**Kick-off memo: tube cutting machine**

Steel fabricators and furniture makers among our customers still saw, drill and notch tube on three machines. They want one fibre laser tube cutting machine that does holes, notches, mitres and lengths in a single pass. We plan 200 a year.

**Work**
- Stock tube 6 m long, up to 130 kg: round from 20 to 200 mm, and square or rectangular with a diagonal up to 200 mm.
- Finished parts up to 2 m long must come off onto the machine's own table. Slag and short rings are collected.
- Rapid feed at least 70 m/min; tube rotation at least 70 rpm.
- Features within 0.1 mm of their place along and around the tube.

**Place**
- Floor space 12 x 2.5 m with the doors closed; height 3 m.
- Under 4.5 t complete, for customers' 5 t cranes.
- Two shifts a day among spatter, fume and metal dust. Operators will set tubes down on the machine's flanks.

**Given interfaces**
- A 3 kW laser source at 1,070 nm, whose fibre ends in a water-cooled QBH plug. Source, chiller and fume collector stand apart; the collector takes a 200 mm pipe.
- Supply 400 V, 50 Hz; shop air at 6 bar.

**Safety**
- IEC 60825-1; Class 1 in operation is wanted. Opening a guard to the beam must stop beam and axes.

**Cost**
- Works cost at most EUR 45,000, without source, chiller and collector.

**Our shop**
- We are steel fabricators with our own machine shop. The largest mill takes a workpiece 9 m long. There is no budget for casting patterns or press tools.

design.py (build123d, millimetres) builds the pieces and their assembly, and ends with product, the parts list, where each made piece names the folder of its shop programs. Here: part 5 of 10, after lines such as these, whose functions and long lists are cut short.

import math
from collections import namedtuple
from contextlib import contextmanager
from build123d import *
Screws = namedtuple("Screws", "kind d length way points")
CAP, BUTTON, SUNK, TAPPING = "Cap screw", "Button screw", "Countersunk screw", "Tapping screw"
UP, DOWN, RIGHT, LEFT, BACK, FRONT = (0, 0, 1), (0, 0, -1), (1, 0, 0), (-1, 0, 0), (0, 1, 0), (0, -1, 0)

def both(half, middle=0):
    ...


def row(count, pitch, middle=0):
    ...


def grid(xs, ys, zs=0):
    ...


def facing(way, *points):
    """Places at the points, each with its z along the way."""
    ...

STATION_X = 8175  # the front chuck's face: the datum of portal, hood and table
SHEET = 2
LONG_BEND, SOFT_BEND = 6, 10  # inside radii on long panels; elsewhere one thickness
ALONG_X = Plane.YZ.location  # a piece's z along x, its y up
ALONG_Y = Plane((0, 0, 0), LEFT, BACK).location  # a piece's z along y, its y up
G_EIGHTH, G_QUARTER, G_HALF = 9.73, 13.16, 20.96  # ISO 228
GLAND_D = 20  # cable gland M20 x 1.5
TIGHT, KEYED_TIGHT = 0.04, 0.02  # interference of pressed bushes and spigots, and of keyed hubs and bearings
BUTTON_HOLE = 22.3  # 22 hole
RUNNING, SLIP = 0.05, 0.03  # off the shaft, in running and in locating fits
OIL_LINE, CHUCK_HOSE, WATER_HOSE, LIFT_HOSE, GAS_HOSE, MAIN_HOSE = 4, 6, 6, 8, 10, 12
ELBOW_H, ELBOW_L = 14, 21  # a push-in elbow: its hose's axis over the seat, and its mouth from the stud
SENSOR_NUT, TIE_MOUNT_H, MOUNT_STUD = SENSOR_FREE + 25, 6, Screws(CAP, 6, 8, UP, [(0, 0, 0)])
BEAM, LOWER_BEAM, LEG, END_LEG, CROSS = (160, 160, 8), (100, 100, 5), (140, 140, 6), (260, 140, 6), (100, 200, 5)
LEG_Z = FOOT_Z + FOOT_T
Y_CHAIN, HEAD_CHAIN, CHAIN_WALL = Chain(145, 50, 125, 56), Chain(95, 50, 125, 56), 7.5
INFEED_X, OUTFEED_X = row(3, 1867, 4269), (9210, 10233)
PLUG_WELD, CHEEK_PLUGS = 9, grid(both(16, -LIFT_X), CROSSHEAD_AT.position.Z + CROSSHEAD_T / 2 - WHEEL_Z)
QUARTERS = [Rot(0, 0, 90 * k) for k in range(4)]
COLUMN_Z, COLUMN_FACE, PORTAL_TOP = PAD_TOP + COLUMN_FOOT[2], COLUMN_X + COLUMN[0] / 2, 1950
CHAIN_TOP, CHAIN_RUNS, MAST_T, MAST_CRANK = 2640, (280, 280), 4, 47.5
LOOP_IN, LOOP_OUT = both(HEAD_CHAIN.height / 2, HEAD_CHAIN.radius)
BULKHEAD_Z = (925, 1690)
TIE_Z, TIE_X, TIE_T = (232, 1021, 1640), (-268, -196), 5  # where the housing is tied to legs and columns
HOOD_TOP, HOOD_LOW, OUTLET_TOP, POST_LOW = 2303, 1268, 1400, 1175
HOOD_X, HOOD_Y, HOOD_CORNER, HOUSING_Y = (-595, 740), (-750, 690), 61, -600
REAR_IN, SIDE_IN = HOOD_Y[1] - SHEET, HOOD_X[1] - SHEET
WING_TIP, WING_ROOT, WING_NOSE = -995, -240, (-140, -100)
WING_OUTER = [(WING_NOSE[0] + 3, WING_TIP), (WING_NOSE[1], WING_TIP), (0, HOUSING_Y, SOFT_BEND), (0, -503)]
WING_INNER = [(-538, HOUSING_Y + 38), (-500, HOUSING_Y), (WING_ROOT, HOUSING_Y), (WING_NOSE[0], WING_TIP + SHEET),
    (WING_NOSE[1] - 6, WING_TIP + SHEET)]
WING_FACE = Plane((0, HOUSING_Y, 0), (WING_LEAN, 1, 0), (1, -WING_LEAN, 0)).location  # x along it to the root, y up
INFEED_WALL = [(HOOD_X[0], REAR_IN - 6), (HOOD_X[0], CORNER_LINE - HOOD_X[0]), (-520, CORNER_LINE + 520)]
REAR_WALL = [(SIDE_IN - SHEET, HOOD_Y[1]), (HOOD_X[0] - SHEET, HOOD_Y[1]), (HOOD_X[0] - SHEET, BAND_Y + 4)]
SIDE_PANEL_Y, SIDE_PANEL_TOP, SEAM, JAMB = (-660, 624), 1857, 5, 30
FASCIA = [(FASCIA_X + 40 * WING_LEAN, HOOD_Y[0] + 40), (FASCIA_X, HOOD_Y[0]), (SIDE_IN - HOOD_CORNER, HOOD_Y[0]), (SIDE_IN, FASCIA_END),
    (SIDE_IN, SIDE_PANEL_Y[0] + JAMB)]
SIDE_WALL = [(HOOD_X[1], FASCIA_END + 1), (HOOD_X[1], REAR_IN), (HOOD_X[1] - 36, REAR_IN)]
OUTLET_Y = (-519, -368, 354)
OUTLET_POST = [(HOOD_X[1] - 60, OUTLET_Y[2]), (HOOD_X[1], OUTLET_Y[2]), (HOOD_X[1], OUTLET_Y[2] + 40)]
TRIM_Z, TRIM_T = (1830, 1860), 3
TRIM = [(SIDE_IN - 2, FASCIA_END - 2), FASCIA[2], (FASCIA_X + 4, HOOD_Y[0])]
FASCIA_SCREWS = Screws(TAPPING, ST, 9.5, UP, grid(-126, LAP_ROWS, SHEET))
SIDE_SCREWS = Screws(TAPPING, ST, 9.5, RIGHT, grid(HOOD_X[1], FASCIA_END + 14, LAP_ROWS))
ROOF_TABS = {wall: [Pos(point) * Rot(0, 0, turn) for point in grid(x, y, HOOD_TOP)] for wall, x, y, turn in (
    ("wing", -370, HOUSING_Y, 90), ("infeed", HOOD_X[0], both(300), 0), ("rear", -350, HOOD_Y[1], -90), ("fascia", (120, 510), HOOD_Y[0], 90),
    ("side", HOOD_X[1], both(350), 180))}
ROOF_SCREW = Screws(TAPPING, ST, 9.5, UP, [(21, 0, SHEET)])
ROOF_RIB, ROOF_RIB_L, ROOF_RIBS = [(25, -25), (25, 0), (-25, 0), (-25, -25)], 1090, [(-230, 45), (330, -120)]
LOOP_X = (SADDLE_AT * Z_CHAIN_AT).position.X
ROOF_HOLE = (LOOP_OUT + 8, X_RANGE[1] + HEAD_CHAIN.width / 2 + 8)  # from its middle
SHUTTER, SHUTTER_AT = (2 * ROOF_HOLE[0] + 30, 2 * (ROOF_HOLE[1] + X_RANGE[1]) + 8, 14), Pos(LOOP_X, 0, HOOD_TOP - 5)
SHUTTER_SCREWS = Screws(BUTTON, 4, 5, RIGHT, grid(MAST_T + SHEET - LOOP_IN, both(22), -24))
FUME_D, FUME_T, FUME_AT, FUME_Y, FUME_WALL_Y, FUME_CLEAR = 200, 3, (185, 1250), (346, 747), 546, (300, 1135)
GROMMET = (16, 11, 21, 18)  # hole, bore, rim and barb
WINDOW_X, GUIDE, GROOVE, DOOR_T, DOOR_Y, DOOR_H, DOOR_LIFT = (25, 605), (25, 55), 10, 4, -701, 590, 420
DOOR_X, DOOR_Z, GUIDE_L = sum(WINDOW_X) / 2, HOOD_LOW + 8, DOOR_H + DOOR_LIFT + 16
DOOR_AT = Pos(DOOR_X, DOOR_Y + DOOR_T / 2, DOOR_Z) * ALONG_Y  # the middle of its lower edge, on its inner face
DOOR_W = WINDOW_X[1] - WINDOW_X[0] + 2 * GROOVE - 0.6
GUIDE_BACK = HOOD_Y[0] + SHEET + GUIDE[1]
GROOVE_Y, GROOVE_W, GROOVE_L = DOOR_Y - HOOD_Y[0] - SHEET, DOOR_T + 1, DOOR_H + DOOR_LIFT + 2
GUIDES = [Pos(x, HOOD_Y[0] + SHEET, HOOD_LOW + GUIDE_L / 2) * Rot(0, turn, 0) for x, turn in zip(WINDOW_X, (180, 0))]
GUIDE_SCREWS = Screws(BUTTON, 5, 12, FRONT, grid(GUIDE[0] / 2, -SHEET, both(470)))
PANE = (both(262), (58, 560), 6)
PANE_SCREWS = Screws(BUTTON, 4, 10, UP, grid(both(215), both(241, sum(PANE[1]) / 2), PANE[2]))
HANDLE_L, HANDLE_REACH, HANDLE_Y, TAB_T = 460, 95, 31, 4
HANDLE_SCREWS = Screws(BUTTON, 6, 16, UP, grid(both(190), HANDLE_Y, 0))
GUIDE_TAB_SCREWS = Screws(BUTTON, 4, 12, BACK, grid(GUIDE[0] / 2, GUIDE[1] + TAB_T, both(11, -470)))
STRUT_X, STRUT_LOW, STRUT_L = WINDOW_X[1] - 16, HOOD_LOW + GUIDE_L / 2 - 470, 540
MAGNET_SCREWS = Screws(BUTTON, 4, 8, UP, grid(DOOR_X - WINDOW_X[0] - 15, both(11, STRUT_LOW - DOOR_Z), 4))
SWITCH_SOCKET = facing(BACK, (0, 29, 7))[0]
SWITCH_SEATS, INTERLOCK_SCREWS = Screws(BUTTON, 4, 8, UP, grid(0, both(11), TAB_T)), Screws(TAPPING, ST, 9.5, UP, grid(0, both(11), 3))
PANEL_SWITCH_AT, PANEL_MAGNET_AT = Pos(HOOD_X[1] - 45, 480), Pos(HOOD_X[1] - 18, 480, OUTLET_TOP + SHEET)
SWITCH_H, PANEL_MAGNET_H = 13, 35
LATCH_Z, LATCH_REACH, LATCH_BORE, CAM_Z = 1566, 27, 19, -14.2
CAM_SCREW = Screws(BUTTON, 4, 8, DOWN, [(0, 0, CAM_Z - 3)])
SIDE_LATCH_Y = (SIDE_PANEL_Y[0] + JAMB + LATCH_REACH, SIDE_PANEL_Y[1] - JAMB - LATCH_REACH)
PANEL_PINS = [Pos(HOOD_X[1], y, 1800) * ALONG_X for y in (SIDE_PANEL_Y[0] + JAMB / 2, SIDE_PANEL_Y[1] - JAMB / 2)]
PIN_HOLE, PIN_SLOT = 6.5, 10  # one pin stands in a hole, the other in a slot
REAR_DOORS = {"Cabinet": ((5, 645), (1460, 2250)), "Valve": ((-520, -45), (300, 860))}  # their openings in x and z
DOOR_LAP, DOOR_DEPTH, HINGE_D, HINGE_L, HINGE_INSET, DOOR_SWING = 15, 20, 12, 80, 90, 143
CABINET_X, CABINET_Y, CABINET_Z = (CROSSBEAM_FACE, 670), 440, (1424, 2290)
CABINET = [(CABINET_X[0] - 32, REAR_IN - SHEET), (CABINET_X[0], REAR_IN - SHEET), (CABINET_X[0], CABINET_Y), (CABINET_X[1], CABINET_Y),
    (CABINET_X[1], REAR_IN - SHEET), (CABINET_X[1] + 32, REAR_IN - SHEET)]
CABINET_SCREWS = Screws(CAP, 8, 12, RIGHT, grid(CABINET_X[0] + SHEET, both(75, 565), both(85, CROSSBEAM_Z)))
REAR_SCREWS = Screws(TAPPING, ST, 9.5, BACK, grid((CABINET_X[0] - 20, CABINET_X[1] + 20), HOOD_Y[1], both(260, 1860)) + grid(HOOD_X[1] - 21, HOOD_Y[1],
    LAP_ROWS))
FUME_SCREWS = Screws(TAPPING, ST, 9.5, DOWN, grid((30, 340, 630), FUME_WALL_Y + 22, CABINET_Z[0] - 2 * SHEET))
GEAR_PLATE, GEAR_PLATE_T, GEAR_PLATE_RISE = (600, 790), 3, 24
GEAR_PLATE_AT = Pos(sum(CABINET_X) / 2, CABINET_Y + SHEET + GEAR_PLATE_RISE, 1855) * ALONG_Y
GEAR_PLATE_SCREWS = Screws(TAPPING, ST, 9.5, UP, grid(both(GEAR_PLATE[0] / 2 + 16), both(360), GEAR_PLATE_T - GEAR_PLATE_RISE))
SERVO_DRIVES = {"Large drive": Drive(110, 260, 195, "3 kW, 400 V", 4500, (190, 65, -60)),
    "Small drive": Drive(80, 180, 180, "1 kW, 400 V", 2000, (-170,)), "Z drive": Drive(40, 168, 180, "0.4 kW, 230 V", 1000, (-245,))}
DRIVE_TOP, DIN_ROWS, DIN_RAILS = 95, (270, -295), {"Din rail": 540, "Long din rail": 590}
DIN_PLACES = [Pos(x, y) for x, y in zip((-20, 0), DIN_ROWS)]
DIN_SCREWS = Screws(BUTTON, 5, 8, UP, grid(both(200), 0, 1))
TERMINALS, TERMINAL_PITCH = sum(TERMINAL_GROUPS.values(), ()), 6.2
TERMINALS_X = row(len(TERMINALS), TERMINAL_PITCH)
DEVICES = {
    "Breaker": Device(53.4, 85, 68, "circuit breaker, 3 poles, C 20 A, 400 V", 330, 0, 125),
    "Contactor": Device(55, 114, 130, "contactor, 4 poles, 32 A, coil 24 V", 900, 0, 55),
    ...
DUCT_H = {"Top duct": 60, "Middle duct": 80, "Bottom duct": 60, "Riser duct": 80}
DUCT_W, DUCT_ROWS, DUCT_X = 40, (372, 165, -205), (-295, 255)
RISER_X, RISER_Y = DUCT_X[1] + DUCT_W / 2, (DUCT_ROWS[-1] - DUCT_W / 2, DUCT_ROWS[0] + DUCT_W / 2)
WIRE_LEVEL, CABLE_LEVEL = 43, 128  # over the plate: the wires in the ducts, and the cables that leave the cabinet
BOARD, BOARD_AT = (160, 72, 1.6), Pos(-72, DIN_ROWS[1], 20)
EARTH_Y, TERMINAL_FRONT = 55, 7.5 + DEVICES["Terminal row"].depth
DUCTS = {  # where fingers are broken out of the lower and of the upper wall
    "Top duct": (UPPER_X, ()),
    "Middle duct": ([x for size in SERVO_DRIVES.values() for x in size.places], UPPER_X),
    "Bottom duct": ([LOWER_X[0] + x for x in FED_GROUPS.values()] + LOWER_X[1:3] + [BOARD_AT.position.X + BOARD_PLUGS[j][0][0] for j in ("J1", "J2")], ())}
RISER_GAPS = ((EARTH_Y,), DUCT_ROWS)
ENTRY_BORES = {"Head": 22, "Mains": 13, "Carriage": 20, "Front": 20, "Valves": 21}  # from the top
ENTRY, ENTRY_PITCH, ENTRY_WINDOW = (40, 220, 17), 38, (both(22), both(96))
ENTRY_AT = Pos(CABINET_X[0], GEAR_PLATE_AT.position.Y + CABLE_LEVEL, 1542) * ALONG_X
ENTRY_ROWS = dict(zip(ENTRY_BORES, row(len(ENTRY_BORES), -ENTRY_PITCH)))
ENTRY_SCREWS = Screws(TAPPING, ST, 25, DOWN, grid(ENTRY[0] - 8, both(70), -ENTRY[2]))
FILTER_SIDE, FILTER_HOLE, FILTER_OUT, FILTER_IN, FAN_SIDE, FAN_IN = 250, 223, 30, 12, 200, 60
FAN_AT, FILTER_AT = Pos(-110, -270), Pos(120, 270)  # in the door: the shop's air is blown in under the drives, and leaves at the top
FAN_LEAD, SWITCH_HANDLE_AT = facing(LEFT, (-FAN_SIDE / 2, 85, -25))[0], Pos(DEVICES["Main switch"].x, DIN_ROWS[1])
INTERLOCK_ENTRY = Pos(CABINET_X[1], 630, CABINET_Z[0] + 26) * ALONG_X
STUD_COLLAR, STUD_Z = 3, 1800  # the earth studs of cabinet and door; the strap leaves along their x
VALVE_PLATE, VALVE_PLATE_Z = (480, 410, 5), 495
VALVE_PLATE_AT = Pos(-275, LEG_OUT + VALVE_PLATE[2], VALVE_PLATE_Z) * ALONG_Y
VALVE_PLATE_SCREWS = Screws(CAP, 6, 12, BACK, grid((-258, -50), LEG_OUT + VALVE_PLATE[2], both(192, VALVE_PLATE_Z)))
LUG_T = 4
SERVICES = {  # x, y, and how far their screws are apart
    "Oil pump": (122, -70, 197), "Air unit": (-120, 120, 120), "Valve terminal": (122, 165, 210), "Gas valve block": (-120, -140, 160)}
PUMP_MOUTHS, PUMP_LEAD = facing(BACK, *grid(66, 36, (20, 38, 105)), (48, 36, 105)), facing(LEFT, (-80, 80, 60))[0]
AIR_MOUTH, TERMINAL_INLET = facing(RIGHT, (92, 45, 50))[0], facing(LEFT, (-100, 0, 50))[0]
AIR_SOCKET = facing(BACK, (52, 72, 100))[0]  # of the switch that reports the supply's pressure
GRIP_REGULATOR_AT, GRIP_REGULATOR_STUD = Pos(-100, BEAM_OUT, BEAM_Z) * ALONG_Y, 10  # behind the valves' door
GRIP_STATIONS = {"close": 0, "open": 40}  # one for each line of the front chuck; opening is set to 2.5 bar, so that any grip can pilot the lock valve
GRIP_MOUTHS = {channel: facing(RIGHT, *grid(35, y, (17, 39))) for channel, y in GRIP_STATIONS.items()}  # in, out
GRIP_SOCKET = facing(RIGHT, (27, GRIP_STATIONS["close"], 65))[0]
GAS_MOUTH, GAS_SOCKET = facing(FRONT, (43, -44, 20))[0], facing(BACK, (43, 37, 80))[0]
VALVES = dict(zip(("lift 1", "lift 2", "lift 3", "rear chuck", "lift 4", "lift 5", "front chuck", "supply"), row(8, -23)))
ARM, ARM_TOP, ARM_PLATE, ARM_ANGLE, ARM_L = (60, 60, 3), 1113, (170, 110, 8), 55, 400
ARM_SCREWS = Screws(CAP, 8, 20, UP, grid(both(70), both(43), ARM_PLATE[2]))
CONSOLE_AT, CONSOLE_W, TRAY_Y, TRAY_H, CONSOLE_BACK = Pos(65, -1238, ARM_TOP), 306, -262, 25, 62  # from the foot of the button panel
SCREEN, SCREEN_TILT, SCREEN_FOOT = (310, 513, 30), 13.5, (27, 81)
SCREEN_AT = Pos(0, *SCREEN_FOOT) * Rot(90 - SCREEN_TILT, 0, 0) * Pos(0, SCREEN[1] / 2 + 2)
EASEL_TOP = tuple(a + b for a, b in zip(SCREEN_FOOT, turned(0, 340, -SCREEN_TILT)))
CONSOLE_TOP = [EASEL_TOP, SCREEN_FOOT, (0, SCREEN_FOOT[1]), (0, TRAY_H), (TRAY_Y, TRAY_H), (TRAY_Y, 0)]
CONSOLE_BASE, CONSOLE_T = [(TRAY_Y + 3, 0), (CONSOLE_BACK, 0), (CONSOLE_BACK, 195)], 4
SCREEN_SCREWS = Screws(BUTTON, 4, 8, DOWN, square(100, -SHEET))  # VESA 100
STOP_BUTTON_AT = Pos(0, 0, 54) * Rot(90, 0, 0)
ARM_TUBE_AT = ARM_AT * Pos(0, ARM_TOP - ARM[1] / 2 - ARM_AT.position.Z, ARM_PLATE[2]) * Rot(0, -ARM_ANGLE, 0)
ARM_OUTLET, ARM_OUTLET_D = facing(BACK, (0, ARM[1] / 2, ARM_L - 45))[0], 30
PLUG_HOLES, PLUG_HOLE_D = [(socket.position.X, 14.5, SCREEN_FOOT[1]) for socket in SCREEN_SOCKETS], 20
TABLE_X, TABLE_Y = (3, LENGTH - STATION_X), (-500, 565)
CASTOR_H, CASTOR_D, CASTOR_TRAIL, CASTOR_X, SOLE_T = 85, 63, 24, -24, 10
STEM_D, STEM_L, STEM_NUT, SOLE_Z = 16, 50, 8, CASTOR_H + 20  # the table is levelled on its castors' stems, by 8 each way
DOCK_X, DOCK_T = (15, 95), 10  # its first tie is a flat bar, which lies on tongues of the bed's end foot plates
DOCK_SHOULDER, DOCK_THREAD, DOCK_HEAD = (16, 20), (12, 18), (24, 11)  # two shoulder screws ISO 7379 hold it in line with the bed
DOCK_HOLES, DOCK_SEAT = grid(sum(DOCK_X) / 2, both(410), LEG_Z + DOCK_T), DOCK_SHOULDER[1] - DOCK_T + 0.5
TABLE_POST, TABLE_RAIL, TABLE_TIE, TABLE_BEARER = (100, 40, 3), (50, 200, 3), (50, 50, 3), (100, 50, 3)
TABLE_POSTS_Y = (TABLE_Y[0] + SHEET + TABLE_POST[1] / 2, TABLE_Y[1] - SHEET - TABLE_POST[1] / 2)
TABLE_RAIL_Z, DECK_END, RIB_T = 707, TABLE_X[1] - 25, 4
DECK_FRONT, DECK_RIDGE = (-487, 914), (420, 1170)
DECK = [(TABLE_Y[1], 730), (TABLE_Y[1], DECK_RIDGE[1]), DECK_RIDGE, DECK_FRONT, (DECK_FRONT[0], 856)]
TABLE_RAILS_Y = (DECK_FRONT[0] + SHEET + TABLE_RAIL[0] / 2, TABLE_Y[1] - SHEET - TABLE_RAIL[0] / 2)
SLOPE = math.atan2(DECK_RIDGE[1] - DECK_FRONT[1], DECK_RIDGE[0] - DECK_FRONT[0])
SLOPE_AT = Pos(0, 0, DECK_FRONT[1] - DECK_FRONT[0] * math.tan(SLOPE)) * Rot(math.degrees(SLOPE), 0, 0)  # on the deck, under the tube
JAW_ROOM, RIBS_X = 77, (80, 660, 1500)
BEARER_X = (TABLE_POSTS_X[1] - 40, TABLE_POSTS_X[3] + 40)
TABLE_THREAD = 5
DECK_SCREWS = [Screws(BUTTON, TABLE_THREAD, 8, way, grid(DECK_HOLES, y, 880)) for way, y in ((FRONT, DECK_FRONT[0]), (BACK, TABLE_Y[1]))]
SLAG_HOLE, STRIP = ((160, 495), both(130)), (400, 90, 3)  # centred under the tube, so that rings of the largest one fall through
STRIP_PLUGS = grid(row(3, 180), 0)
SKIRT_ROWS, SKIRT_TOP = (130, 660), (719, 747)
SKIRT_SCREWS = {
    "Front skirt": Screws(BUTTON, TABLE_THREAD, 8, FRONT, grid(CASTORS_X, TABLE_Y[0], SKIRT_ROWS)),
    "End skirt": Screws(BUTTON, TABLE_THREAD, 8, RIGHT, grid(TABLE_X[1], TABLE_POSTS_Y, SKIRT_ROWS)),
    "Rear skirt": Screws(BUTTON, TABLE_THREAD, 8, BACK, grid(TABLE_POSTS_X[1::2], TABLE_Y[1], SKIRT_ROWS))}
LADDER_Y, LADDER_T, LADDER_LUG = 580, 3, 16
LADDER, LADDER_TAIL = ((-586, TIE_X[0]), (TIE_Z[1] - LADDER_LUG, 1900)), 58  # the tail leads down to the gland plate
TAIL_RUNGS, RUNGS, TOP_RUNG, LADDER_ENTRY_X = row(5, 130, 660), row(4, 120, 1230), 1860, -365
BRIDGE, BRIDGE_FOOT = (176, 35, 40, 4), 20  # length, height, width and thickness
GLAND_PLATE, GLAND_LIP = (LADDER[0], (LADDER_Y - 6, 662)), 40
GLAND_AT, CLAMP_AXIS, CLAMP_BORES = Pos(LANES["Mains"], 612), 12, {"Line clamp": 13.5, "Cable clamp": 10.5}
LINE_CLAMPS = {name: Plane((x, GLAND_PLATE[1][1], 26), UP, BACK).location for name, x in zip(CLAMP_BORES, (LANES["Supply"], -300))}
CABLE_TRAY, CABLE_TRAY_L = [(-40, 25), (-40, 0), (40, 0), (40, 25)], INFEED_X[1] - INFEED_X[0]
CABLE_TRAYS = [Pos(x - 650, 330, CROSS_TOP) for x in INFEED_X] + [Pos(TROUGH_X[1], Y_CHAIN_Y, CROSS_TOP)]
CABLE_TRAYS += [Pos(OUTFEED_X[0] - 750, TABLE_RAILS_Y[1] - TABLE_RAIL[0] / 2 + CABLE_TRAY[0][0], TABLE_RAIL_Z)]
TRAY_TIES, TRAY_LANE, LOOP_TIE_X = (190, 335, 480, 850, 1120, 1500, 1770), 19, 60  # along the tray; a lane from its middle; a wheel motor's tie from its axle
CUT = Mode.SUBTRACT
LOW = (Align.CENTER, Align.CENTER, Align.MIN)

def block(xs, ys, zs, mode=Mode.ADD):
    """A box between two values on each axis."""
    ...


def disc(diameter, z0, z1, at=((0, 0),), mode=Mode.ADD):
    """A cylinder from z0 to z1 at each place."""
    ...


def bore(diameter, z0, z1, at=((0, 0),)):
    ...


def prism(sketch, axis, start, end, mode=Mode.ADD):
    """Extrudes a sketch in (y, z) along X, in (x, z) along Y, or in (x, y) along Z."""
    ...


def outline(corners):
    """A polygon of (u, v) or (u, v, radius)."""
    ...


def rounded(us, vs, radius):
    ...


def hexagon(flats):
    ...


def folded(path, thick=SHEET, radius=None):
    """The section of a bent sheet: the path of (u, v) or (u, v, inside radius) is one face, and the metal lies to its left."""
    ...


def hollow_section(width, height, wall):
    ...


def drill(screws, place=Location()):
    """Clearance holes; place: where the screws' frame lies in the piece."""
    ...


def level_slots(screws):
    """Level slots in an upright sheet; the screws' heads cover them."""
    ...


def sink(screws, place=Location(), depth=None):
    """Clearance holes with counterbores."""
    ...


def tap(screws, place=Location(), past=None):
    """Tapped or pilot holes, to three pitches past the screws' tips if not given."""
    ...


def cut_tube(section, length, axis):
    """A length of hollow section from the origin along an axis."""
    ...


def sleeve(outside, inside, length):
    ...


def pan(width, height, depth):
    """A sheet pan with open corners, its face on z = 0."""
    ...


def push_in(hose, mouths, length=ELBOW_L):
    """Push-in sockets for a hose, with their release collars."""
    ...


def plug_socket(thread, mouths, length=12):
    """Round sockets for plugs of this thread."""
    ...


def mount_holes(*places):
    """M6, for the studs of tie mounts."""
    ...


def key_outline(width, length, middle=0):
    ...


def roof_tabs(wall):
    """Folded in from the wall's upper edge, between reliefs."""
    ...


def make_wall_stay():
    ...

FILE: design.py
def make_hood_fascia():
    with BuildPart() as wall:
        prism(folded(FASCIA), "Z", HOOD_LOW, HOOD_TOP)
        prism(rounded(WINDOW_X, (0, TRIM_Z[0]), 3), "Y", HOOD_Y[0], HOOD_Y[0] + SHEET, CUT)
        drill(FASCIA_SCREWS, WING_FACE)
        tap(SIDE_SCREWS)
        for place in GUIDES:
            drill(GUIDE_SCREWS, place)
        bore(PIN_HOLE, -10, 0, PANEL_PINS[:1])
        roof_tabs("fascia")
    return wall.part


def make_hood_trim():
    with BuildPart() as trim:
        prism(folded(TRIM, TRIM_T, 2 * SHEET), "Z", *TRIM_Z)
    return trim.part


def make_hood_side():
    front, rear = SIDE_PANEL_Y[0] - SEAM, SIDE_PANEL_Y[1] + SEAM
    post, sill, lintel = OUTLET_POST[2][1], OUTLET_TOP - SEAM, SIDE_PANEL_TOP + SEAM
    with BuildPart() as wall:
        prism(folded(SIDE_WALL), "Z", POST_LOW, HOOD_TOP)
        opening = [(HOOD_Y[0], 0), (post, 0), (post, sill), (rear, sill), (rear, lintel), (front, lintel), (front, HOOD_LOW), (HOOD_Y[0], HOOD_LOW)]
        prism(outline(opening), "X", SIDE_IN, HOOD_X[1], CUT)
        prism(folded(OUTLET_POST), "Z", POST_LOW, sill)
        drill(SIDE_SCREWS)
        tap(REAR_SCREWS)
        roof_tabs("side")
    return wall.part


def make_panel_jamb():  # behind the seams above, beside and under the side panel
    front, rear, lap = SIDE_PANEL_Y[0] + JAMB + 1, SIDE_PANEL_Y[1], JAMB + SEAM
    sill, lintel, toe = OUTLET_TOP - 1, SIDE_PANEL_TOP + 1, PANEL_MAGNET_AT.position.Y + 20  # the magnet's screws pass before its toe
    with BuildPart() as jamb:
        prism(outline([(front, lintel), (rear - JAMB, lintel, 2), (rear - JAMB, sill, 2), (toe, sill), (toe, sill - lap), (rear + JAMB, sill - lap, 3),
            (rear + JAMB, lintel + lap, 3), (front, lintel + lap)]), "X", SIDE_IN - SHEET, SIDE_IN)
        extrude(PANEL_PINS[1] * QUARTERS[1] * key_outline(PIN_HOLE, PIN_SLOT), -10, mode=CUT)
    return jamb.part


def make_side_panel():
    (front, rear), bend = SIDE_PANEL_Y, 2 * SHEET
    inner = (front + JAMB + 5, rear - JAMB - 5)
    with BuildPart() as panel:
        prism(outline([(front, HOOD_LOW), (OUTLET_Y[0], HOOD_LOW), (OUTLET_Y[1], OUTLET_TOP), (rear, OUTLET_TOP), (rear, SIDE_PANEL_TOP),
            (front, SIDE_PANEL_TOP)]), "X", SIDE_IN, HOOD_X[1])
        for z, s, span in ((SIDE_PANEL_TOP, -1, inner), (OUTLET_TOP, 1, (OUTLET_Y[1] + 10, inner[1]))):  # stiffening flanges with their reliefs
            block((SIDE_IN, HOOD_X[1]), (span[0] - SHEET, span[1] + SHEET), (z, z + s * (bend + 1)), CUT)
            prism(folded([(HOOD_X[1] - 20, z), (HOOD_X[1], z), (HOOD_X[1], z + s * 20)][::s]), "Y", *span)
        bore(LATCH_BORE + 0.2, -SHEET, 0, [Pos(HOOD_X[1], y, LATCH_Z) * ALONG_X for y in SIDE_LATCH_Y])
        bore(6, -SHEET, 0, PANEL_PINS)
        extrude(PANEL_MAGNET_AT * rounded((-12, 8), both(22), 3), -SHEET)  # the interlock's lug
        tap(INTERLOCK_SCREWS, PANEL_MAGNET_AT)
    return panel.part


def make_pilot_pin():
    with BuildPart() as pin:
        disc(6, -16, 0)
        chamfer(pin.edges().sort_by(Axis.Z)[0], 1.5)
        disc(6 + 2 * TIGHT, -SHEET, 0)  # knurl
        disc(8.2, 0, 0.4)
    return pin.part


def make_roof():
    rim = [(HOOD_X[1], HOOD_Y[1]), REAR_WALL[1], (REAR_WALL[1][0], INFEED_WALL[1][1]), *WING_INNER[1:3], (WING_NOSE[0], WING_TIP), WING_OUTER[1],
        *FASCIA[1:3], SIDE_WALL[0]]
    with BuildPart() as roof:
        prism(outline(rim), "Z", 0, SHEET)
        prism(rounded(both(ROOF_HOLE[0], LOOP_X), both(ROOF_HOLE[1]), 10), "Z", 0, SHEET, CUT)
        for place in sum(ROOF_TABS.values(), []):
            drill(ROOF_SCREW, Pos(0, 0, -HOOD_TOP) * place)
    return roof.part


def make_roof_rib():  # two keep the roof from sagging onto the shutter
    with BuildPart() as rib:
        prism(folded(ROOF_RIB, SHEET, 2 * SHEET), "Y", *both(ROOF_RIB_L / 2))
    return rib.part


def make_roof_shutter():  # it rides on the saddle, and keeps light and fume from the roof's opening
    side, mast = HEAD_CHAIN.width / 2, MAST_T - LOOP_IN
    with BuildPart() as shutter:
        pan(*SHUTTER)
        prism(rounded((-LOOP_OUT - 3, mast + 2.5 * SHEET), both(side + 3), 2), "Z", -SHEET, 0, CUT)
        prism(rounded((-mast - 13, LOOP_OUT + 3), both(side + 7), 2), "Z", -SHEET, 0, CUT)
        prism(folded([(mast + 10, 0), (mast, 0), (mast, -40)]), "Y", *both(40))
        drill(SHUTTER_SCREWS)
    return shutter.part


def make_fume_wall():
    top = CABINET_Z[0] - SHEET
    with BuildPart() as wall:
        prism(folded([(FUME_WALL_Y + 36, top), (FUME_WALL_Y, top), (FUME_WALL_Y, FUME_CLEAR[1] + 4)]), "X", COLUMN_FACE, CABINET_X[1] + 45)
        prism(rounded((FUME_CLEAR[0] - 5, HOOD_X[1] + 20), (0, POST_LOW), 4), "Y", FUME_WALL_Y, REAR_IN, CUT)
        block((COLUMN_FACE, JAW_ROOM - 1), (FUME_WALL_Y, FUME_WALL_Y + SHEET), (BULKHEAD_Z[0], POST_LOW))  # it keeps sparks from the valves' room
        bore(FUME_D, *FUME_Y, [Pos(FUME_AT[0], 0, FUME_AT[1]) * ALONG_Y])
        drill(FUME_SCREWS)
    return wall.part


def make_fume_pipe():
    return sleeve(FUME_D, FUME_D - 2 * FUME_T, FUME_Y[1] - FUME_Y[0])


def make_fume_mouth():
    return sleeve(FUME_D, FUME_D - 40, FUME_T)


# ---- Doors
def make_door_guide():
    with BuildPart() as guide:
        block((0, GUIDE[0]), (0, GUIDE[1]), both(GUIDE_L / 2))
        prism(Pos(GROOVE_Y, 0) * key_outline(GROOVE_W, GROOVE_L), "X", 0, GROOVE, CUT)  # its ends stop the door
        tap(GUIDE_SCREWS)
        for s in (-1, 1):  # both ends alike, so that one guide serves left and right
            tap(GUIDE_TAB_SCREWS._replace(points=[(x, y, s * z) for x, y, z in GUIDE_TAB_SCREWS.points]))
    return guide.part


def make_window_door():
    with BuildPart() as door:
        prism(rounded(both(DOOR_W / 2), (0, DOOR_H), 2), "Z", -DOOR_T, 0)
        prism(rounded(both(PANE[0][1] - 8), (PANE[1][0] + 20, PANE[1][1] - 20), 8), "Z", -DOOR_T, 0, CUT)
        tap(PANE_SCREWS)
        tap(MAGNET_SCREWS)
        drill(HANDLE_SCREWS)
        bore(6, -DOOR_T, 0, [(DOOR_X - STRUT_X, STRUT_LOW + STRUT_L - DOOR_Z)])
    return door.part


def make_window_pane():
    with BuildPart() as pane:
        prism(rounded(*PANE[:2], 6), "Z", 0, PANE[2])
        drill(PANE_SCREWS)
    return pane.part


def make_door_handle():
    with BuildPart() as handle:
        disc(25, *both(HANDLE_L / 2), [Pos(0, 0, -HANDLE_REACH) * ALONG_X])
        fillet(handle.edges().filter_by(GeomType.CIRCLE), 4)
        posts = [(x, 0) for x, _, _ in HANDLE_SCREWS.points]
        disc(16, -HANDLE_REACH, 0, posts)
        bore(6, -16, 0, posts)
    return handle.part


def make_strut_tab():
    with BuildPart() as tab:
        prism(rounded((STRUT_X - WINDOW_X[1] - 10, GUIDE[0]), both(20, -470), 4), "Y", GUIDE[1], GUIDE[1] + TAB_T)
        drill(GUIDE_TAB_SCREWS)
        bore(6, 0, TAB_T, [Pos(STRUT_X - WINDOW_X[1], GUIDE[1], -470) * ALONG_Y])
    return tab.part


def make_strut_tube():  # from its eye, which is on the door
    with BuildPart() as tube:
        disc(18, 6, STRUT_L - 40, [Pos(0, 0, 20) * Rot(90, 0, 0)])
        disc(16, 0, 25)
        bore(6.2, 0, 25)
        bore(8.1, 20, STRUT_L, [Pos(0, 0, 20) * Rot(90, 0, 0)])
    return tube.part


def make_strut_rod():
    with BuildPart() as rod:
        disc(8, 5, STRUT_L - 50, [Pos(0, 0, 20) * Rot(-90, 0, 0)])
        disc(16, GUIDE_BACK + TAB_T - DOOR_AT.position.Y, 25)
        bore(6.2, 0, 25)
    return rod.part


def make_switch_magnet(height, screws):
    with BuildPart() as half:
        prism(rounded(both(12), both(18), 2), "Z", 0, height)
        sink(screws, depth=height)
    return half.part


def make_safety_switch(screws):
    with BuildPart() as switch:
        add(make_switch_magnet(SWITCH_H, screws))
        plug_socket(8, [SWITCH_SOCKET])
    return switch.part


def make_latch_body():
    with BuildPart() as body:
        prism(rounded(both(15), (-22, 100), 8), "Z", 0, 3)
        prism(rounded(both(9), (18, 92), 5), "Z", 2, 3, CUT)
        disc(LATCH_BORE, CAM_Z + 0.1, 0)
        bore(10.1, CAM_Z, 3)
    return body.part


def make_latch_spindle():
    with BuildPart() as spindle:
        disc(10, CAM_Z, 4)
        disc(18, 3.05, 7)
        block(both(3), both(3), (CAM_Z - 2.8, CAM_Z))
        block(both(1), both(6), (4, 7), CUT)
        tap(CAM_SCREW)
    return spindle.part


def make_latch_cam(grip):
    with BuildPart() as cam:
        prism(folded([(45, -grip), (24, -grip), (15, CAM_Z), (-10, CAM_Z)], 3, 1), "Y", *both(9))
        block(both(3), both(3), (CAM_Z - 3, CAM_Z), CUT)
    return cam.part


def door_size(name):
    return [b - a + 2 * DOOR_LAP for a, b in REAR_DOORS[name]]


def tray_door(name):
    width, height = door_size(name)
    with BuildPart() as door:
        pan(width, height, DOOR_DEPTH)
        bore(LATCH_BORE + 0.2, -SHEET, 0, [(width / 2 - DOOR_LAP - LATCH_REACH, 0)])
    return door.part


def make_cabinet_door():
    with BuildPart() as door:
        add(tray_door("Cabinet"))
        bore(BUTTON_HOLE, -SHEET, 0, [SWITCH_HANDLE_AT])
        for place in (FAN_AT, FILTER_AT):
            prism(place * filter_hole(), "Z", -SHEET, 0, CUT)
    return door.part


def make_valve_door():
    return tray_door("Valve")


def make_hinge_pin():
    with BuildPart() as half:
        disc(HINGE_D, -HINGE_L / 2, 0)
        chamfer(half.edges().sort_by(Axis.Z)[0], 3)
        disc(7, 0, 22)
        block(both(4.5), (0, HINGE_D / 2), (4 - HINGE_L / 2, 0))  # welding face
    return half.part


def make_hinge_socket():
    with BuildPart() as half:
        disc(HINGE_D, 0, HINGE_L / 2)
        chamfer(half.edges().sort_by(Axis.Z)[-1], 3)
        block((0, HINGE_D / 2), both(4.5), (0, HINGE_L / 2 - 4))  # welding face
        bore(7.1, 0, 23)
    return half.part


# ---- Cabinet and valve plate
def filter_hole():
    return rounded(both(FILTER_HOLE / 2), both(FILTER_HOLE / 2), 2)


def make_cabinet():
    with BuildPart() as box:
        prism(folded(CABINET), "Z", *CABINET_Z)
        drill(CABINET_SCREWS)
        tap(REAR_SCREWS)
        tap(GEAR_PLATE_SCREWS, GEAR_PLATE_AT)
        bore(GROMMET[0], -SHEET, 0, [INTERLOCK_ENTRY])
        extrude(ENTRY_AT * rounded(*ENTRY_WINDOW, 4), 2 * SHEET, both=True, mode=CUT)
        for half in QUARTERS[::2]:
            tap(ENTRY_SCREWS, ENTRY_AT * half)
    return box.part


def make_cabinet_top():
    with BuildPart() as lid:
        prism(rounded(CABINET_X, (CABINET_Y, REAR_IN), 2 * SHEET), "Z", 0, SHEET)
    return lid.part


def make_cabinet_floor():
    with BuildPart() as floor:
        add(make_cabinet_top())
        tap(FUME_SCREWS, Pos(0, 0, SHEET - CABINET_Z[0]))
        extrude(PANEL_SWITCH_AT * rounded((-35, 12), both(25), 3), SHEET)  # the lug of the side panel's switch
        tap(INTERLOCK_SCREWS, PANEL_SWITCH_AT * Pos(0, 0, SHEET))
    return floor.part


def make_earth_stud():
    with BuildPart() as stud:
        disc(14, 0, STUD_COLLAR)
        disc(6, 0, STUD_COLLAR + 10)  # M6
        chamfer(stud.edges().sort_by(Axis.Z)[-1], 0.5)
    return stud.part


def make_filter(fan=False):
    with BuildPart() as unit:
        prism(rounded(both(FILTER_SIDE / 2), both(FILTER_SIDE / 2), 8), "Z", 0, FILTER_OUT)
        chamfer(unit.edges().group_by(Axis.Z)[-1], 4)
        prism(filter_hole(), "Z", -FILTER_IN, 0)
        block(both(FILTER_HOLE / 2 + 0.5), both(15), (-SHEET - 3, -SHEET))  # its clips catch behind the sheet
        for y in row(12, 18):  # louvres before the mat
            block(both(FILTER_HOLE / 2 - 6), both(6, y), (FILTER_OUT / 3, FILTER_OUT), CUT)
        if fan:
            prism(rounded(both(FAN_SIDE / 2), both(FAN_SIDE / 2), 6), "Z", -FAN_IN, 0)
        bore(FAN_SIDE - 8, -FAN_IN, 0)
        if fan:
            disc(80, -FAN_IN, 0)
    return unit.part


def make_entry_half():
    with BuildPart() as half:
        block((0, ENTRY[0]), both(ENTRY[1] / 2), (-ENTRY[2], 0))
        for name, d in ENTRY_BORES.items():
            bore(d, -ENTRY[2], 0, [(0, ENTRY_ROWS[name])])
        drill(ENTRY_SCREWS)
    return half.part


def drive_places(size):
    return [Pos(x, DRIVE_TOP - size.height / 2) for x in size.places]


def make_mounting_plate():
    low = GEAR_PLATE_T - GEAR_PLATE_RISE
    side = [(GEAR_PLATE[0] / 2 + 28, low), (GEAR_PLATE[0] / 2, low), (GEAR_PLATE[0] / 2, 0)]
    with BuildPart() as plate:
        prism(folded(side + [(-x, z) for x, z in side[::-1]], GEAR_PLATE_T), "Y", *both(GEAR_PLATE[1] / 2))
        drill(GEAR_PLATE_SCREWS)
        for size in SERVO_DRIVES.values():
            for place in drive_places(size):
                tap(drive_screws(size), place)
        for place in DIN_PLACES:
            tap(DIN_SCREWS, place)
    return plate.part


def drive_screws(size):
    return Screws(BUTTON, 5, 10, UP, [(s * (size.width / 2 - 8), s * (size.height / 2 - 7), LUG_T) for s in (-1, 1)])


def make_servo_drive(size):
    with BuildPart() as unit:
        block(both(size.width / 2), both(size.height / 2), (0, LUG_T))
        block(both(size.width / 2), both(size.height / 2 - 15), (0, size.depth - 12))
        for x in row(int(size.width / 12), 10):  # heat sink
            block(both(3, x), both(size.height / 2), (LUG_T + 4, WIRE_LEVEL - 20), CUT)
        block(both(size.width / 2 - 4), both(size.height / 2 - 25), (size.depth - 12, size.depth))  # front with display
        drill(drive_screws(size))
    return unit.part


def make_din_rail(length):  # 35 x 7.5
    side = [(17.5, 6.5), (13.5, 6.5), (13.5, 0)]
    with BuildPart() as rail:
        prism(folded([(-y, z) for y, z in side] + side[::-1], 1, 0.5), "X", *both(length / 2))
        drill(DIN_SCREWS)
    return rail.part


def rail_clip(width):
    block(both(width), both(17.5), (6.45, 7.5), CUT)
    block(both(width), both(16.9), (0, 7.5), CUT)  # its clips catch under the rail's lips


def make_device(size):
    with BuildPart() as device:
        block(both(size.width / 2), both(size.height / 2), (4, 7.5 + 0.7 * size.depth))
        block(both(size.width / 2), both(0.3 * size.height), (4, 7.5 + size.depth))
        rail_clip(size.width)
    return device.part


def make_terminal_row():
    size = DEVICES["Terminal row"]
    with BuildPart() as strip:
        add(make_device(size))
        for x in TERMINALS_X[1:]:  # the joints between the terminals
            block(both(0.2, x - TERMINAL_PITCH / 2), both(size.height / 2), (TERMINAL_FRONT - 1, TERMINAL_FRONT), CUT)
        for net in ("GND", "PE"):  # their plug-in bridges
            xs = [x for x, name in zip(TERMINALS_X, TERMINALS) if name == net]
            block((xs[0] - 2, xs[-1] + 2), both(1.5), (TERMINAL_FRONT - 1, TERMINAL_FRONT + 1))
    return strip.part


def make_main_switch():
    with BuildPart() as switch:
        add(make_device(DEVICES["Main switch"]))
        block(both(3), both(3), (20, HOOD_Y[1] + DOOR_DEPTH - GEAR_PLATE_AT.position.Y - 8))  # the shaft to the handle in the door
    return switch.part


def make_switch_handle():
    with BuildPart() as handle:
        prism(rounded(both(33), both(33), 6), "Z", 0, 8)
        disc(50, 8, 18)
        prism(key_outline(16, 62), "Z", 18, 36)
        disc(22, -16, 0)
        bore(12, -16, -4)
    return handle.part


def make_wire_duct(name):
    (span, gaps), width, height = (DUCT_X, DUCTS[name]) if name in DUCTS else (RISER_Y, RISER_GAPS), DUCT_W, DUCT_H[name]
    with BuildPart() as duct:
        block(span, both(width / 2), (0, height))
        block(span, both(width / 2 - 1.5), (2, height - 2), CUT)
        with Locations(*grid(row(int((span[1] - span[0]) / 20) - 1, 20, sum(span) / 2), 0, 8)):
            Box(8, width, height - 14, align=LOW, mode=CUT)
        with Locations(*[(x, y, 8) for xs, y in zip(gaps, both(width / 2)) for x in xs]):
            Box(31, 4, height - 14, align=LOW, mode=CUT)
    return duct.part


def make_interface_board():
    with BuildPart() as board:
        block(both(BOARD[0] / 2), both(BOARD[1] / 2), (0, BOARD[2]))
    return board.part


def make_board_carrier():
    length, width, thick = BOARD
    level = BOARD_AT.position.Z
    with BuildPart() as carrier:
        block(both(length / 2 + 3), both(width / 2 + 3), (4, level + thick + 1.5))
        block(both(length / 2 - 2), both(width / 2 - 2), (11, level), CUT)
        block(both(length / 2 + 0.1), both(width / 2 + 0.1), (level, level + thick), CUT)
        block(both(length / 2 + 0.1), both(width / 2 - 0.5), (level, 2 * level), CUT)  # its lips snap over the board's long edges
        rail_clip(length)
    return carrier.part


def service_screws(name):
    return Screws(BUTTON, 5, 8, UP, grid(both(SERVICES[name][2] / 2), 0, LUG_T))


def make_valve_plate():
    with BuildPart() as plate:
        prism(rounded(both(VALVE_PLATE[0] / 2), both(VALVE_PLATE[1] / 2), 6), "Z", -VALVE_PLATE[2], 0)
        drill(VALVE_PLATE_SCREWS, VALVE_PLATE_AT.inverse())
        for name, (x, y, _) in SERVICES.items():
            tap(service_screws(name), Pos(x, y))
    return plate.part


def service_lugs(name):
    block(both(SERVICES[name][2] / 2 + 9), both(15), (0, LUG_T))
    drill(service_screws(name))


def make_oil_pump():
    with BuildPart() as pump:
        prism(rounded(both(88), (0, 125), 10), "Y", -125, 20)  # tank
        prism(rounded((-80, 30), (10, 110), 8), "Y", 20, 125)  # motor and timer
        disc(40, 60, 85, [(58, 38)])  # gauge
        push_in(OIL_LINE, PUMP_MOUTHS)
        service_lugs("Oil pump")
    return pump.part


def make_air_unit():
    upright = Rot(-90, 0, 0)
    with BuildPart() as unit:
        block(both(77), (20, 70), (15, 85))  # dump valve, filter, regulator, and the lubricator for the chucks' seals
        block(both(40), (-15, 70), (0, 20))
        disc(56, -120, 20, [Pos(0, 0, 50) * upright])
        disc(42, 70, 120, [Pos(x, 0, 50) * upright for x in (0, 52)])
        disc(42, -60, 20, [Pos(52, 0, 50) * upright])
        block(both(15, 52), (30, 60), (85, 115))  # pressure switch
        plug_socket(8, [AIR_SOCKET])
        bore(G_HALF, -77, 72, [Pos(0, 45, 50) * ALONG_X])
        push_in(MAIN_HOSE, [AIR_MOUTH])
        service_lugs("Air unit")
    return unit.part


def make_grip_regulator():  # it sets the front rollers' force, and its switch tells the control that they grip
    with BuildPart() as unit:
        for y, mouths in zip(GRIP_STATIONS.values(), GRIP_MOUTHS.values()):
            prism(rounded(both(20), both(20, y), 3), "Z", 0, 55)
            disc(28, 20, 50, facing(LEFT, (0, y, 30)))  # knob
            block(both(15), both(15, y), (55, 75))  # digital gauge
            push_in(CHUCK_HOSE, mouths)
            bore(4, *[mouth.position.Z for mouth in mouths], [(mouths[0].position.X - ELBOW_L, y)])
        plug_socket(8, [GRIP_SOCKET])
        disc(GRIP_REGULATOR_STUD, -BEAM[2], 0)
    return unit.part


def valve_ports(name):
    """A station's two outlets, then its two sockets."""
    return facing(BACK, *grid(VALVES[name], 44, (22, 44, 72, 96)))


def make_valve_terminal():
    with BuildPart() as terminal:
        block(both(95), both(30), (0, 58))
        block(both(95), (-10, 32), (58, 110))  # bus node with inputs and outputs
        push_in(MAIN_HOSE, [TERMINAL_INLET])
        for name, x in VALVES.items():
            ports = valve_ports(name)
            if name != "supply":
                block(both(11, x), (-65, -30), (8, 54))  # its valve
                push_in(CHUCK_HOSE if "chuck" in name else LIFT_HOSE, ports[:2])
            plug_socket(17 if name == "supply" else 8, ports[2:3])
            plug_socket(12, ports[3:])
        service_lugs("Valve terminal")
    return terminal.part


def make_gas_valve_block():
    with BuildPart() as unit:
        block(both(70), both(28), (0, 40))
        disc(36, 40, 90, grid((-48, -6), 0))  # oxygen and nitrogen solenoids
        block((18, 68), both(25), (40, 120))  # proportional valve
        bore(G_QUARTER, 16, 28, [Pos(x, 0, 20) * Rot(90, 0, 0) for x in (-48, -6)])
        push_in(GAS_HOSE, [GAS_MOUTH])
        plug_socket(12, [GAS_SOCKET])
        service_lugs("Gas valve block")
    return unit.part


# ---- Cable ways
def make_cable_ladder():
    with BuildPart() as ladder:
        prism(rounded(*LADDER, 6), "Y", LADDER_Y, LADDER_Y + LADDER_T)
        for z in TIE_Z[1:]:  # lugs, welded under the wall stays
            block((TIE_X[0] - 10, TIE_X[1]), (LADDER_Y, LADDER_Y + LADDER_T), (z - LADDER_LUG, z))
        block((LADDER[0][0], LADDER[0][0] + LADDER_TAIL), (LADDER_Y, LADDER_Y + LADDER_T), (TIE_Z[0] + TIE_T, RUNGS[0]))
        columns = row(16, 20, sum(LADDER[0]) / 2)
        holes = grid(columns, LADDER_Y, [*RUNGS, TOP_RUNG]) + grid(columns[:3], LADDER_Y, TAIL_RUNGS)
        holes += grid(LADDER_ENTRY_X, LADDER_Y, row(6, ENTRY_PITCH, ENTRY_AT.position.Z))
        bore(8, 0, LADDER_T, facing(BACK, *holes))
    return ladder.part


def make_tie_bridge():
    length, height, width, thick = BRIDGE
    with BuildPart() as bridge:
        prism(folded([(width / 2 + BRIDGE_FOOT, thick), (width / 2, thick), (width / 2, height), (-width / 2, height)], thick), "X", *both(length / 2))
        bore(8, 0, height, grid(row(9, 17), 0))
    return bridge.part


def make_gland_plate():  # the lowest wall stay, with the shelf where the lines leave the machine
    (start, end), (front, back) = GLAND_PLATE
    with BuildPart() as plate:
        add(make_wall_stay())
        prism(folded([(front, 0), (back, 0), (back, GLAND_LIP)], TIE_T), "X", start, end - 2 * TIE_T)
        block((start, end), (front, back - 3 * TIE_T), (0, TIE_T))
        bore(GLAND_D, 0, TIE_T, [GLAND_AT])
        mount_holes(*LINE_CLAMPS.values())
    return plate.part


def make_mains_gland():
    with BuildPart() as gland:
        disc(GLAND_D, -28, 9)
        fillet(gland.edges().sort_by(Axis.Z)[0], 3)
        for span in ((-5, 0), (-21, -9)):  # the body's hexagon, and the dome nut
            prism(hexagon(24), "Z", *span)
        bore(MAINS.d + 0.2, -28, 9)
        bore(14.5, -8, 9)
    return gland.part


def make_line_clamp(name):  # the bundle runs along x
    axis = facing(RIGHT, (0, 0, CLAMP_AXIS))
    with BuildPart() as clamp:
        disc(CLAMP_BORES[name] + 7, -8, 8, axis)
        block(both(8), both(5), (0, CLAMP_AXIS))
        bore(CLAMP_BORES[name], -8, 8, axis)
        disc(MOUNT_STUD.d, -MOUNT_STUD.length, 0)
    return clamp.part


def make_cable_tray():
    loops = [x + LOOP_TIE_X - place.position.X for x, place in zip((INFEED_X[0], *OUTFEED_X), (CABLE_TRAYS[0], *CABLE_TRAYS[-1:] * 2))]
    with BuildPart() as tray:
        prism(folded(CABLE_TRAY, SHEET, 2 * SHEET), "X", 0, CABLE_TRAY_L - 2)
        bore(6, 0, SHEET, grid(TRAY_TIES, row(3, 26)))
        bore(6, 0, SHEET, facing(BACK, *grid([v for x in loops for v in both(8, x)], CABLE_TRAY[0][0], 16)))
    return tray.part


# ---- Console
def arm_plate():
    prism(rounded(both(ARM_PLATE[0] / 2), both(ARM_PLATE[1] / 2), 6), "Z", 0, ARM_PLATE[2])
    bore(40, 0, ARM_PLATE[2])


def make_arm_flange():
    with BuildPart() as flange:
        arm_plate()
        drill(ARM_SCREWS)
    return flange.part


def make_arm_backing():
    with BuildPart() as plate:
        arm_plate()
        tap(ARM_SCREWS)
    return plate.part


def make_console_arm():
    with BuildPart() as arm:
        prism(hollow_section(*ARM), "Z", -ARM[0], ARM_L)
        split(bisect_by=Plane(Rot(0, ARM_ANGLE, 0)))
        bore(ARM_OUTLET_D, -2 * ARM[2], 0, [ARM_OUTLET])
    return arm.part


def make_console_base():
    with BuildPart() as base:
        prism(folded(CONSOLE_BASE, CONSOLE_T), "X", *both(CONSOLE_W / 2))
        bore(ARM_OUTLET_D + 6, 0, CONSOLE_T, [CONSOLE_AT.inverse() * ARM_TUBE_AT * ARM_OUTLET])
    return base.part


def console_top_blank():
    with BuildPart() as top:
        prism(folded(CONSOLE_TOP), "X", *both(CONSOLE_W / 2))
        drill(SCREEN_SCREWS, SCREEN_AT)
        bore(BUTTON_HOLE, -SHEET, 0, [STOP_BUTTON_AT])
    return top.part

def make_console_top():
    with BuildPart() as top:
        add(console_top_blank())
        bore(PLUG_HOLE_D, -SHEET, 0, PLUG_HOLES)
    return top.part


def make_console_cheek():
    with BuildPart() as cheek:
        prism(outline([*CONSOLE_TOP, (CONSOLE_BACK, 0), (CONSOLE_BACK, SCREEN_FOOT[1]), (EASEL_TOP[0] + 8, EASEL_TOP[1])]), "X", 0, SHEET)
    return cheek.part


def screen_face(room=0):
    return both(SCREEN[0] / 2 - 10 + room), both(SCREEN[1] / 2 - 12 + room)


def make_panel_computer():
    with BuildPart() as computer:
        prism(rounded(both(SCREEN[0] / 2), both(SCREEN[1] / 2), 6), "Z", 0, SCREEN[2])
        block(*screen_face(1.2), (SCREEN[2] - 2, SCREEN[2]), CUT)
        tap(SCREEN_SCREWS)
    return computer.part


def make_screen_glass():
    with BuildPart() as glass:
        block(*screen_face(), (0, 2))
    return glass.part


def make_stop_button():
    with BuildPart() as button:
        disc(29.5, 0, 11)
        disc(22, -47, 0)
        bore(14.1, 0, 11)
        bore(17, 0, 7)
    return button.part


def make_stop_button_head():
    with BuildPart() as head:
        disc(40, 20, 39)
        fillet(head.edges().sort_by(Axis.Z)[-1], 8)
        disc(14, 5, 20)
        disc(16.8, 5, 7)
    return head.part


def make_mouse():
    with BuildPart() as mouse:
        prism(key_outline(62, 110), "Z", 0, 26)
        fillet(mouse.edges().group_by(Axis.Z)[-1], 22)
    return mouse.part


# ---- Unloading table
def table_post(end):
    with BuildPart() as post:
        prism(hollow_section(*TABLE_POST), "Z", SOLE_Z + SOLE_T, TABLE_RAIL_Z)
        bore(TABLE_THREAD, *both(TABLE_POST[1]), [Pos(0, 0, z) * ALONG_Y for z in SKIRT_ROWS])  # in both walls, so that it serves front and rear
        if end:
            bore(TABLE_THREAD, 0, TABLE_POST[0], [Pos(0, 0, z) * ALONG_X for z in SKIRT_ROWS])
    return post.part


def make_table_post():
    return table_post(False)


def make_corner_post():
    return table_post(True)


def make_post_sole():
    with BuildPart() as sole:
        prism(rounded(both(TABLE_POST[0] / 2), both(TABLE_POST[1] / 2), 2 * TABLE_POST[2]), "Z", 0, SOLE_T)
        bore(STEM_D, 0, SOLE_T, [(CASTOR_X, 0)])  # M16
    return sole.part


def make_table_rail():
    with BuildPart() as rail:
        prism(hollow_section(*TABLE_RAIL), "X", TABLE_X[0], DECK_END)
        bore(TABLE_THREAD, *both(TABLE_RAIL[0]), [Pos(x, 0, z - TABLE_RAIL_Z - TABLE_RAIL[1] / 2) * ALONG_Y for x, _, z in DECK_SCREWS[0].points])
    return rail.part


def make_table_tie():
    return cut_tube(TABLE_TIE, TABLE_POSTS_Y[1] - TABLE_POSTS_Y[0] - TABLE_POST[1], "Y")


def make_dock_bar():
    with BuildPart() as bar:
        block(DOCK_X, (TABLE_POSTS_Y[0] + TABLE_POST[1] / 2, TABLE_POSTS_Y[1] - TABLE_POST[1] / 2), (LEG_Z, LEG_Z + DOCK_T))
        bore(DOCK_SHOULDER[0], -DOCK_T, 0, DOCK_HOLES)
    return bar.part


def make_dock_screw():
    (d, shoulder), (thread_d, thread_l) = DOCK_SHOULDER, DOCK_THREAD
    with BuildPart() as screw:
        disc(DOCK_HEAD[0], 0, DOCK_HEAD[1])
        disc(d - SLIP, -shoulder, 0)
        disc(thread_d, -shoulder - thread_l, 0)
        ends = screw.edges().filter_by(GeomType.CIRCLE).sort_by(Axis.Z)
        chamfer([ends[0], ends[-1]], 1)
        prism(hexagon(8), "Z", DOCK_HEAD[1] - 6, DOCK_HEAD[1], CUT)
    return screw.part


def make_table_bearer():
    return cut_tube(TABLE_BEARER, BEARER_X[1] - BEARER_X[0], "X")


def make_deck_rib():
    front, rear, top = TABLE_RAILS_Y[0] + TABLE_RAIL[0] / 2, TABLE_RAILS_Y[1] - TABLE_RAIL[0] / 2, FUME_CLEAR[1]
    under = SLOPE_AT.position.Z - SHEET / math.cos(SLOPE)
    with BuildPart() as rib:
        prism(outline([(front, 780), (rear, 780), (rear, top), ((top - under) / math.tan(SLOPE), top), (front, under + front * math.tan(SLOPE))]),
            "X", 0, RIB_T)
    return rib.part


def make_table_end():
    with BuildPart() as plate:
        prism(outline([(DECK_FRONT[0], SKIRT_TOP[0] + 12), (TABLE_Y[1], SKIRT_TOP[0] + 12), *[(*p, SOFT_BEND + SHEET) for p in DECK[1:4]]]), "X", 0,
            RIB_T)
    return plate.part


def make_deck():
    def window(xs, ys, radius=5):
        extrude(SLOPE_AT * rounded(xs, ys, radius), 2 * SHEET, both=True, mode=CUT)

    with BuildPart() as deck:
        prism(folded(DECK, SHEET, SOFT_BEND), "X", TABLE_X[0], DECK_END)
        for x in OUTFEED_X:
            window(both(205, x - STATION_X), (-205, 200))
            window(both(100, x - STATION_X), (0, 255))  # a finger's room round the worm box
        window(*SLAG_HOLE)
        for x, y, z in ((JAW_ROOM, -445, DECK_FRONT[1]), (FUME_CLEAR[0], 320, FUME_CLEAR[1])):  # room for the jaws, and for the fume pipe
            window((-20, x), (y, TABLE_Y[1]))
            block((0, x), (DECK_RIDGE[0] - 20, TABLE_Y[1]), (z, DECK_RIDGE[1]), CUT)
        for screws in DECK_SCREWS:
            level_slots(screws)
    return deck.part


def make_spatter_strip():
    with BuildPart() as strip:
        prism(rounded(both(STRIP[0] / 2), both(STRIP[1] / 2), 4), "Z", 0, STRIP[2])
        bore(PLUG_WELD, 0, STRIP[2], STRIP_PLUGS)
    return strip.part


def mitre(corner, along, up, reach):
    """Trims a skirt's sloping top where it meets the next one."""
    top = Vector(up).length + 1
    relief, slant = [(-1, -6), (3, -6), (3, 3), (-1, 3)], [(-1, 0), (3, 0), (3, 4), (reach + 3, top), (-1, top)]
    for way, corners in ((UP, relief), (up, slant)):
        extrude(Plane(corner, along, Vector(along).cross(Vector(way))) * outline(corners), 2 * SHEET, both=True, mode=CUT)


def make_front_skirt():
    inset, rise = DECK_FRONT[0] - SHEET - TABLE_Y[0], SKIRT_TOP[1] - SKIRT_TOP[0]
    with BuildPart() as skirt:
        prism(folded([(TABLE_Y[0] + inset, SKIRT_TOP[1]), (TABLE_Y[0], SKIRT_TOP[0]), (TABLE_Y[0], CASTOR_H)]), "X", *TABLE_X)
        mitre((TABLE_X[1], TABLE_Y[0], SKIRT_TOP[0]), LEFT, (0, inset, rise), TABLE_X[1] - DECK_END - RIB_T - SHEET)
        level_slots(SKIRT_SCREWS["Front skirt"])
    return skirt.part


def make_end_skirt():
    inset, rise = TABLE_X[1] - DECK_END - RIB_T - SHEET, SKIRT_TOP[1] - SKIRT_TOP[0]
    with BuildPart() as skirt:
        prism(folded([(TABLE_X[1], CASTOR_H), (TABLE_X[1], SKIRT_TOP[0]), (TABLE_X[1] - inset, SKIRT_TOP[1])]), "Y", TABLE_Y[0] + SHEET, TABLE_Y[1])
        mitre((TABLE_X[1], TABLE_Y[0] + SHEET, SKIRT_TOP[0]), BACK, (-inset, 0, rise), DECK_FRONT[0] - 2 * SHEET - TABLE_Y[0])
        level_slots(SKIRT_SCREWS["End skirt"])
    return skirt.part
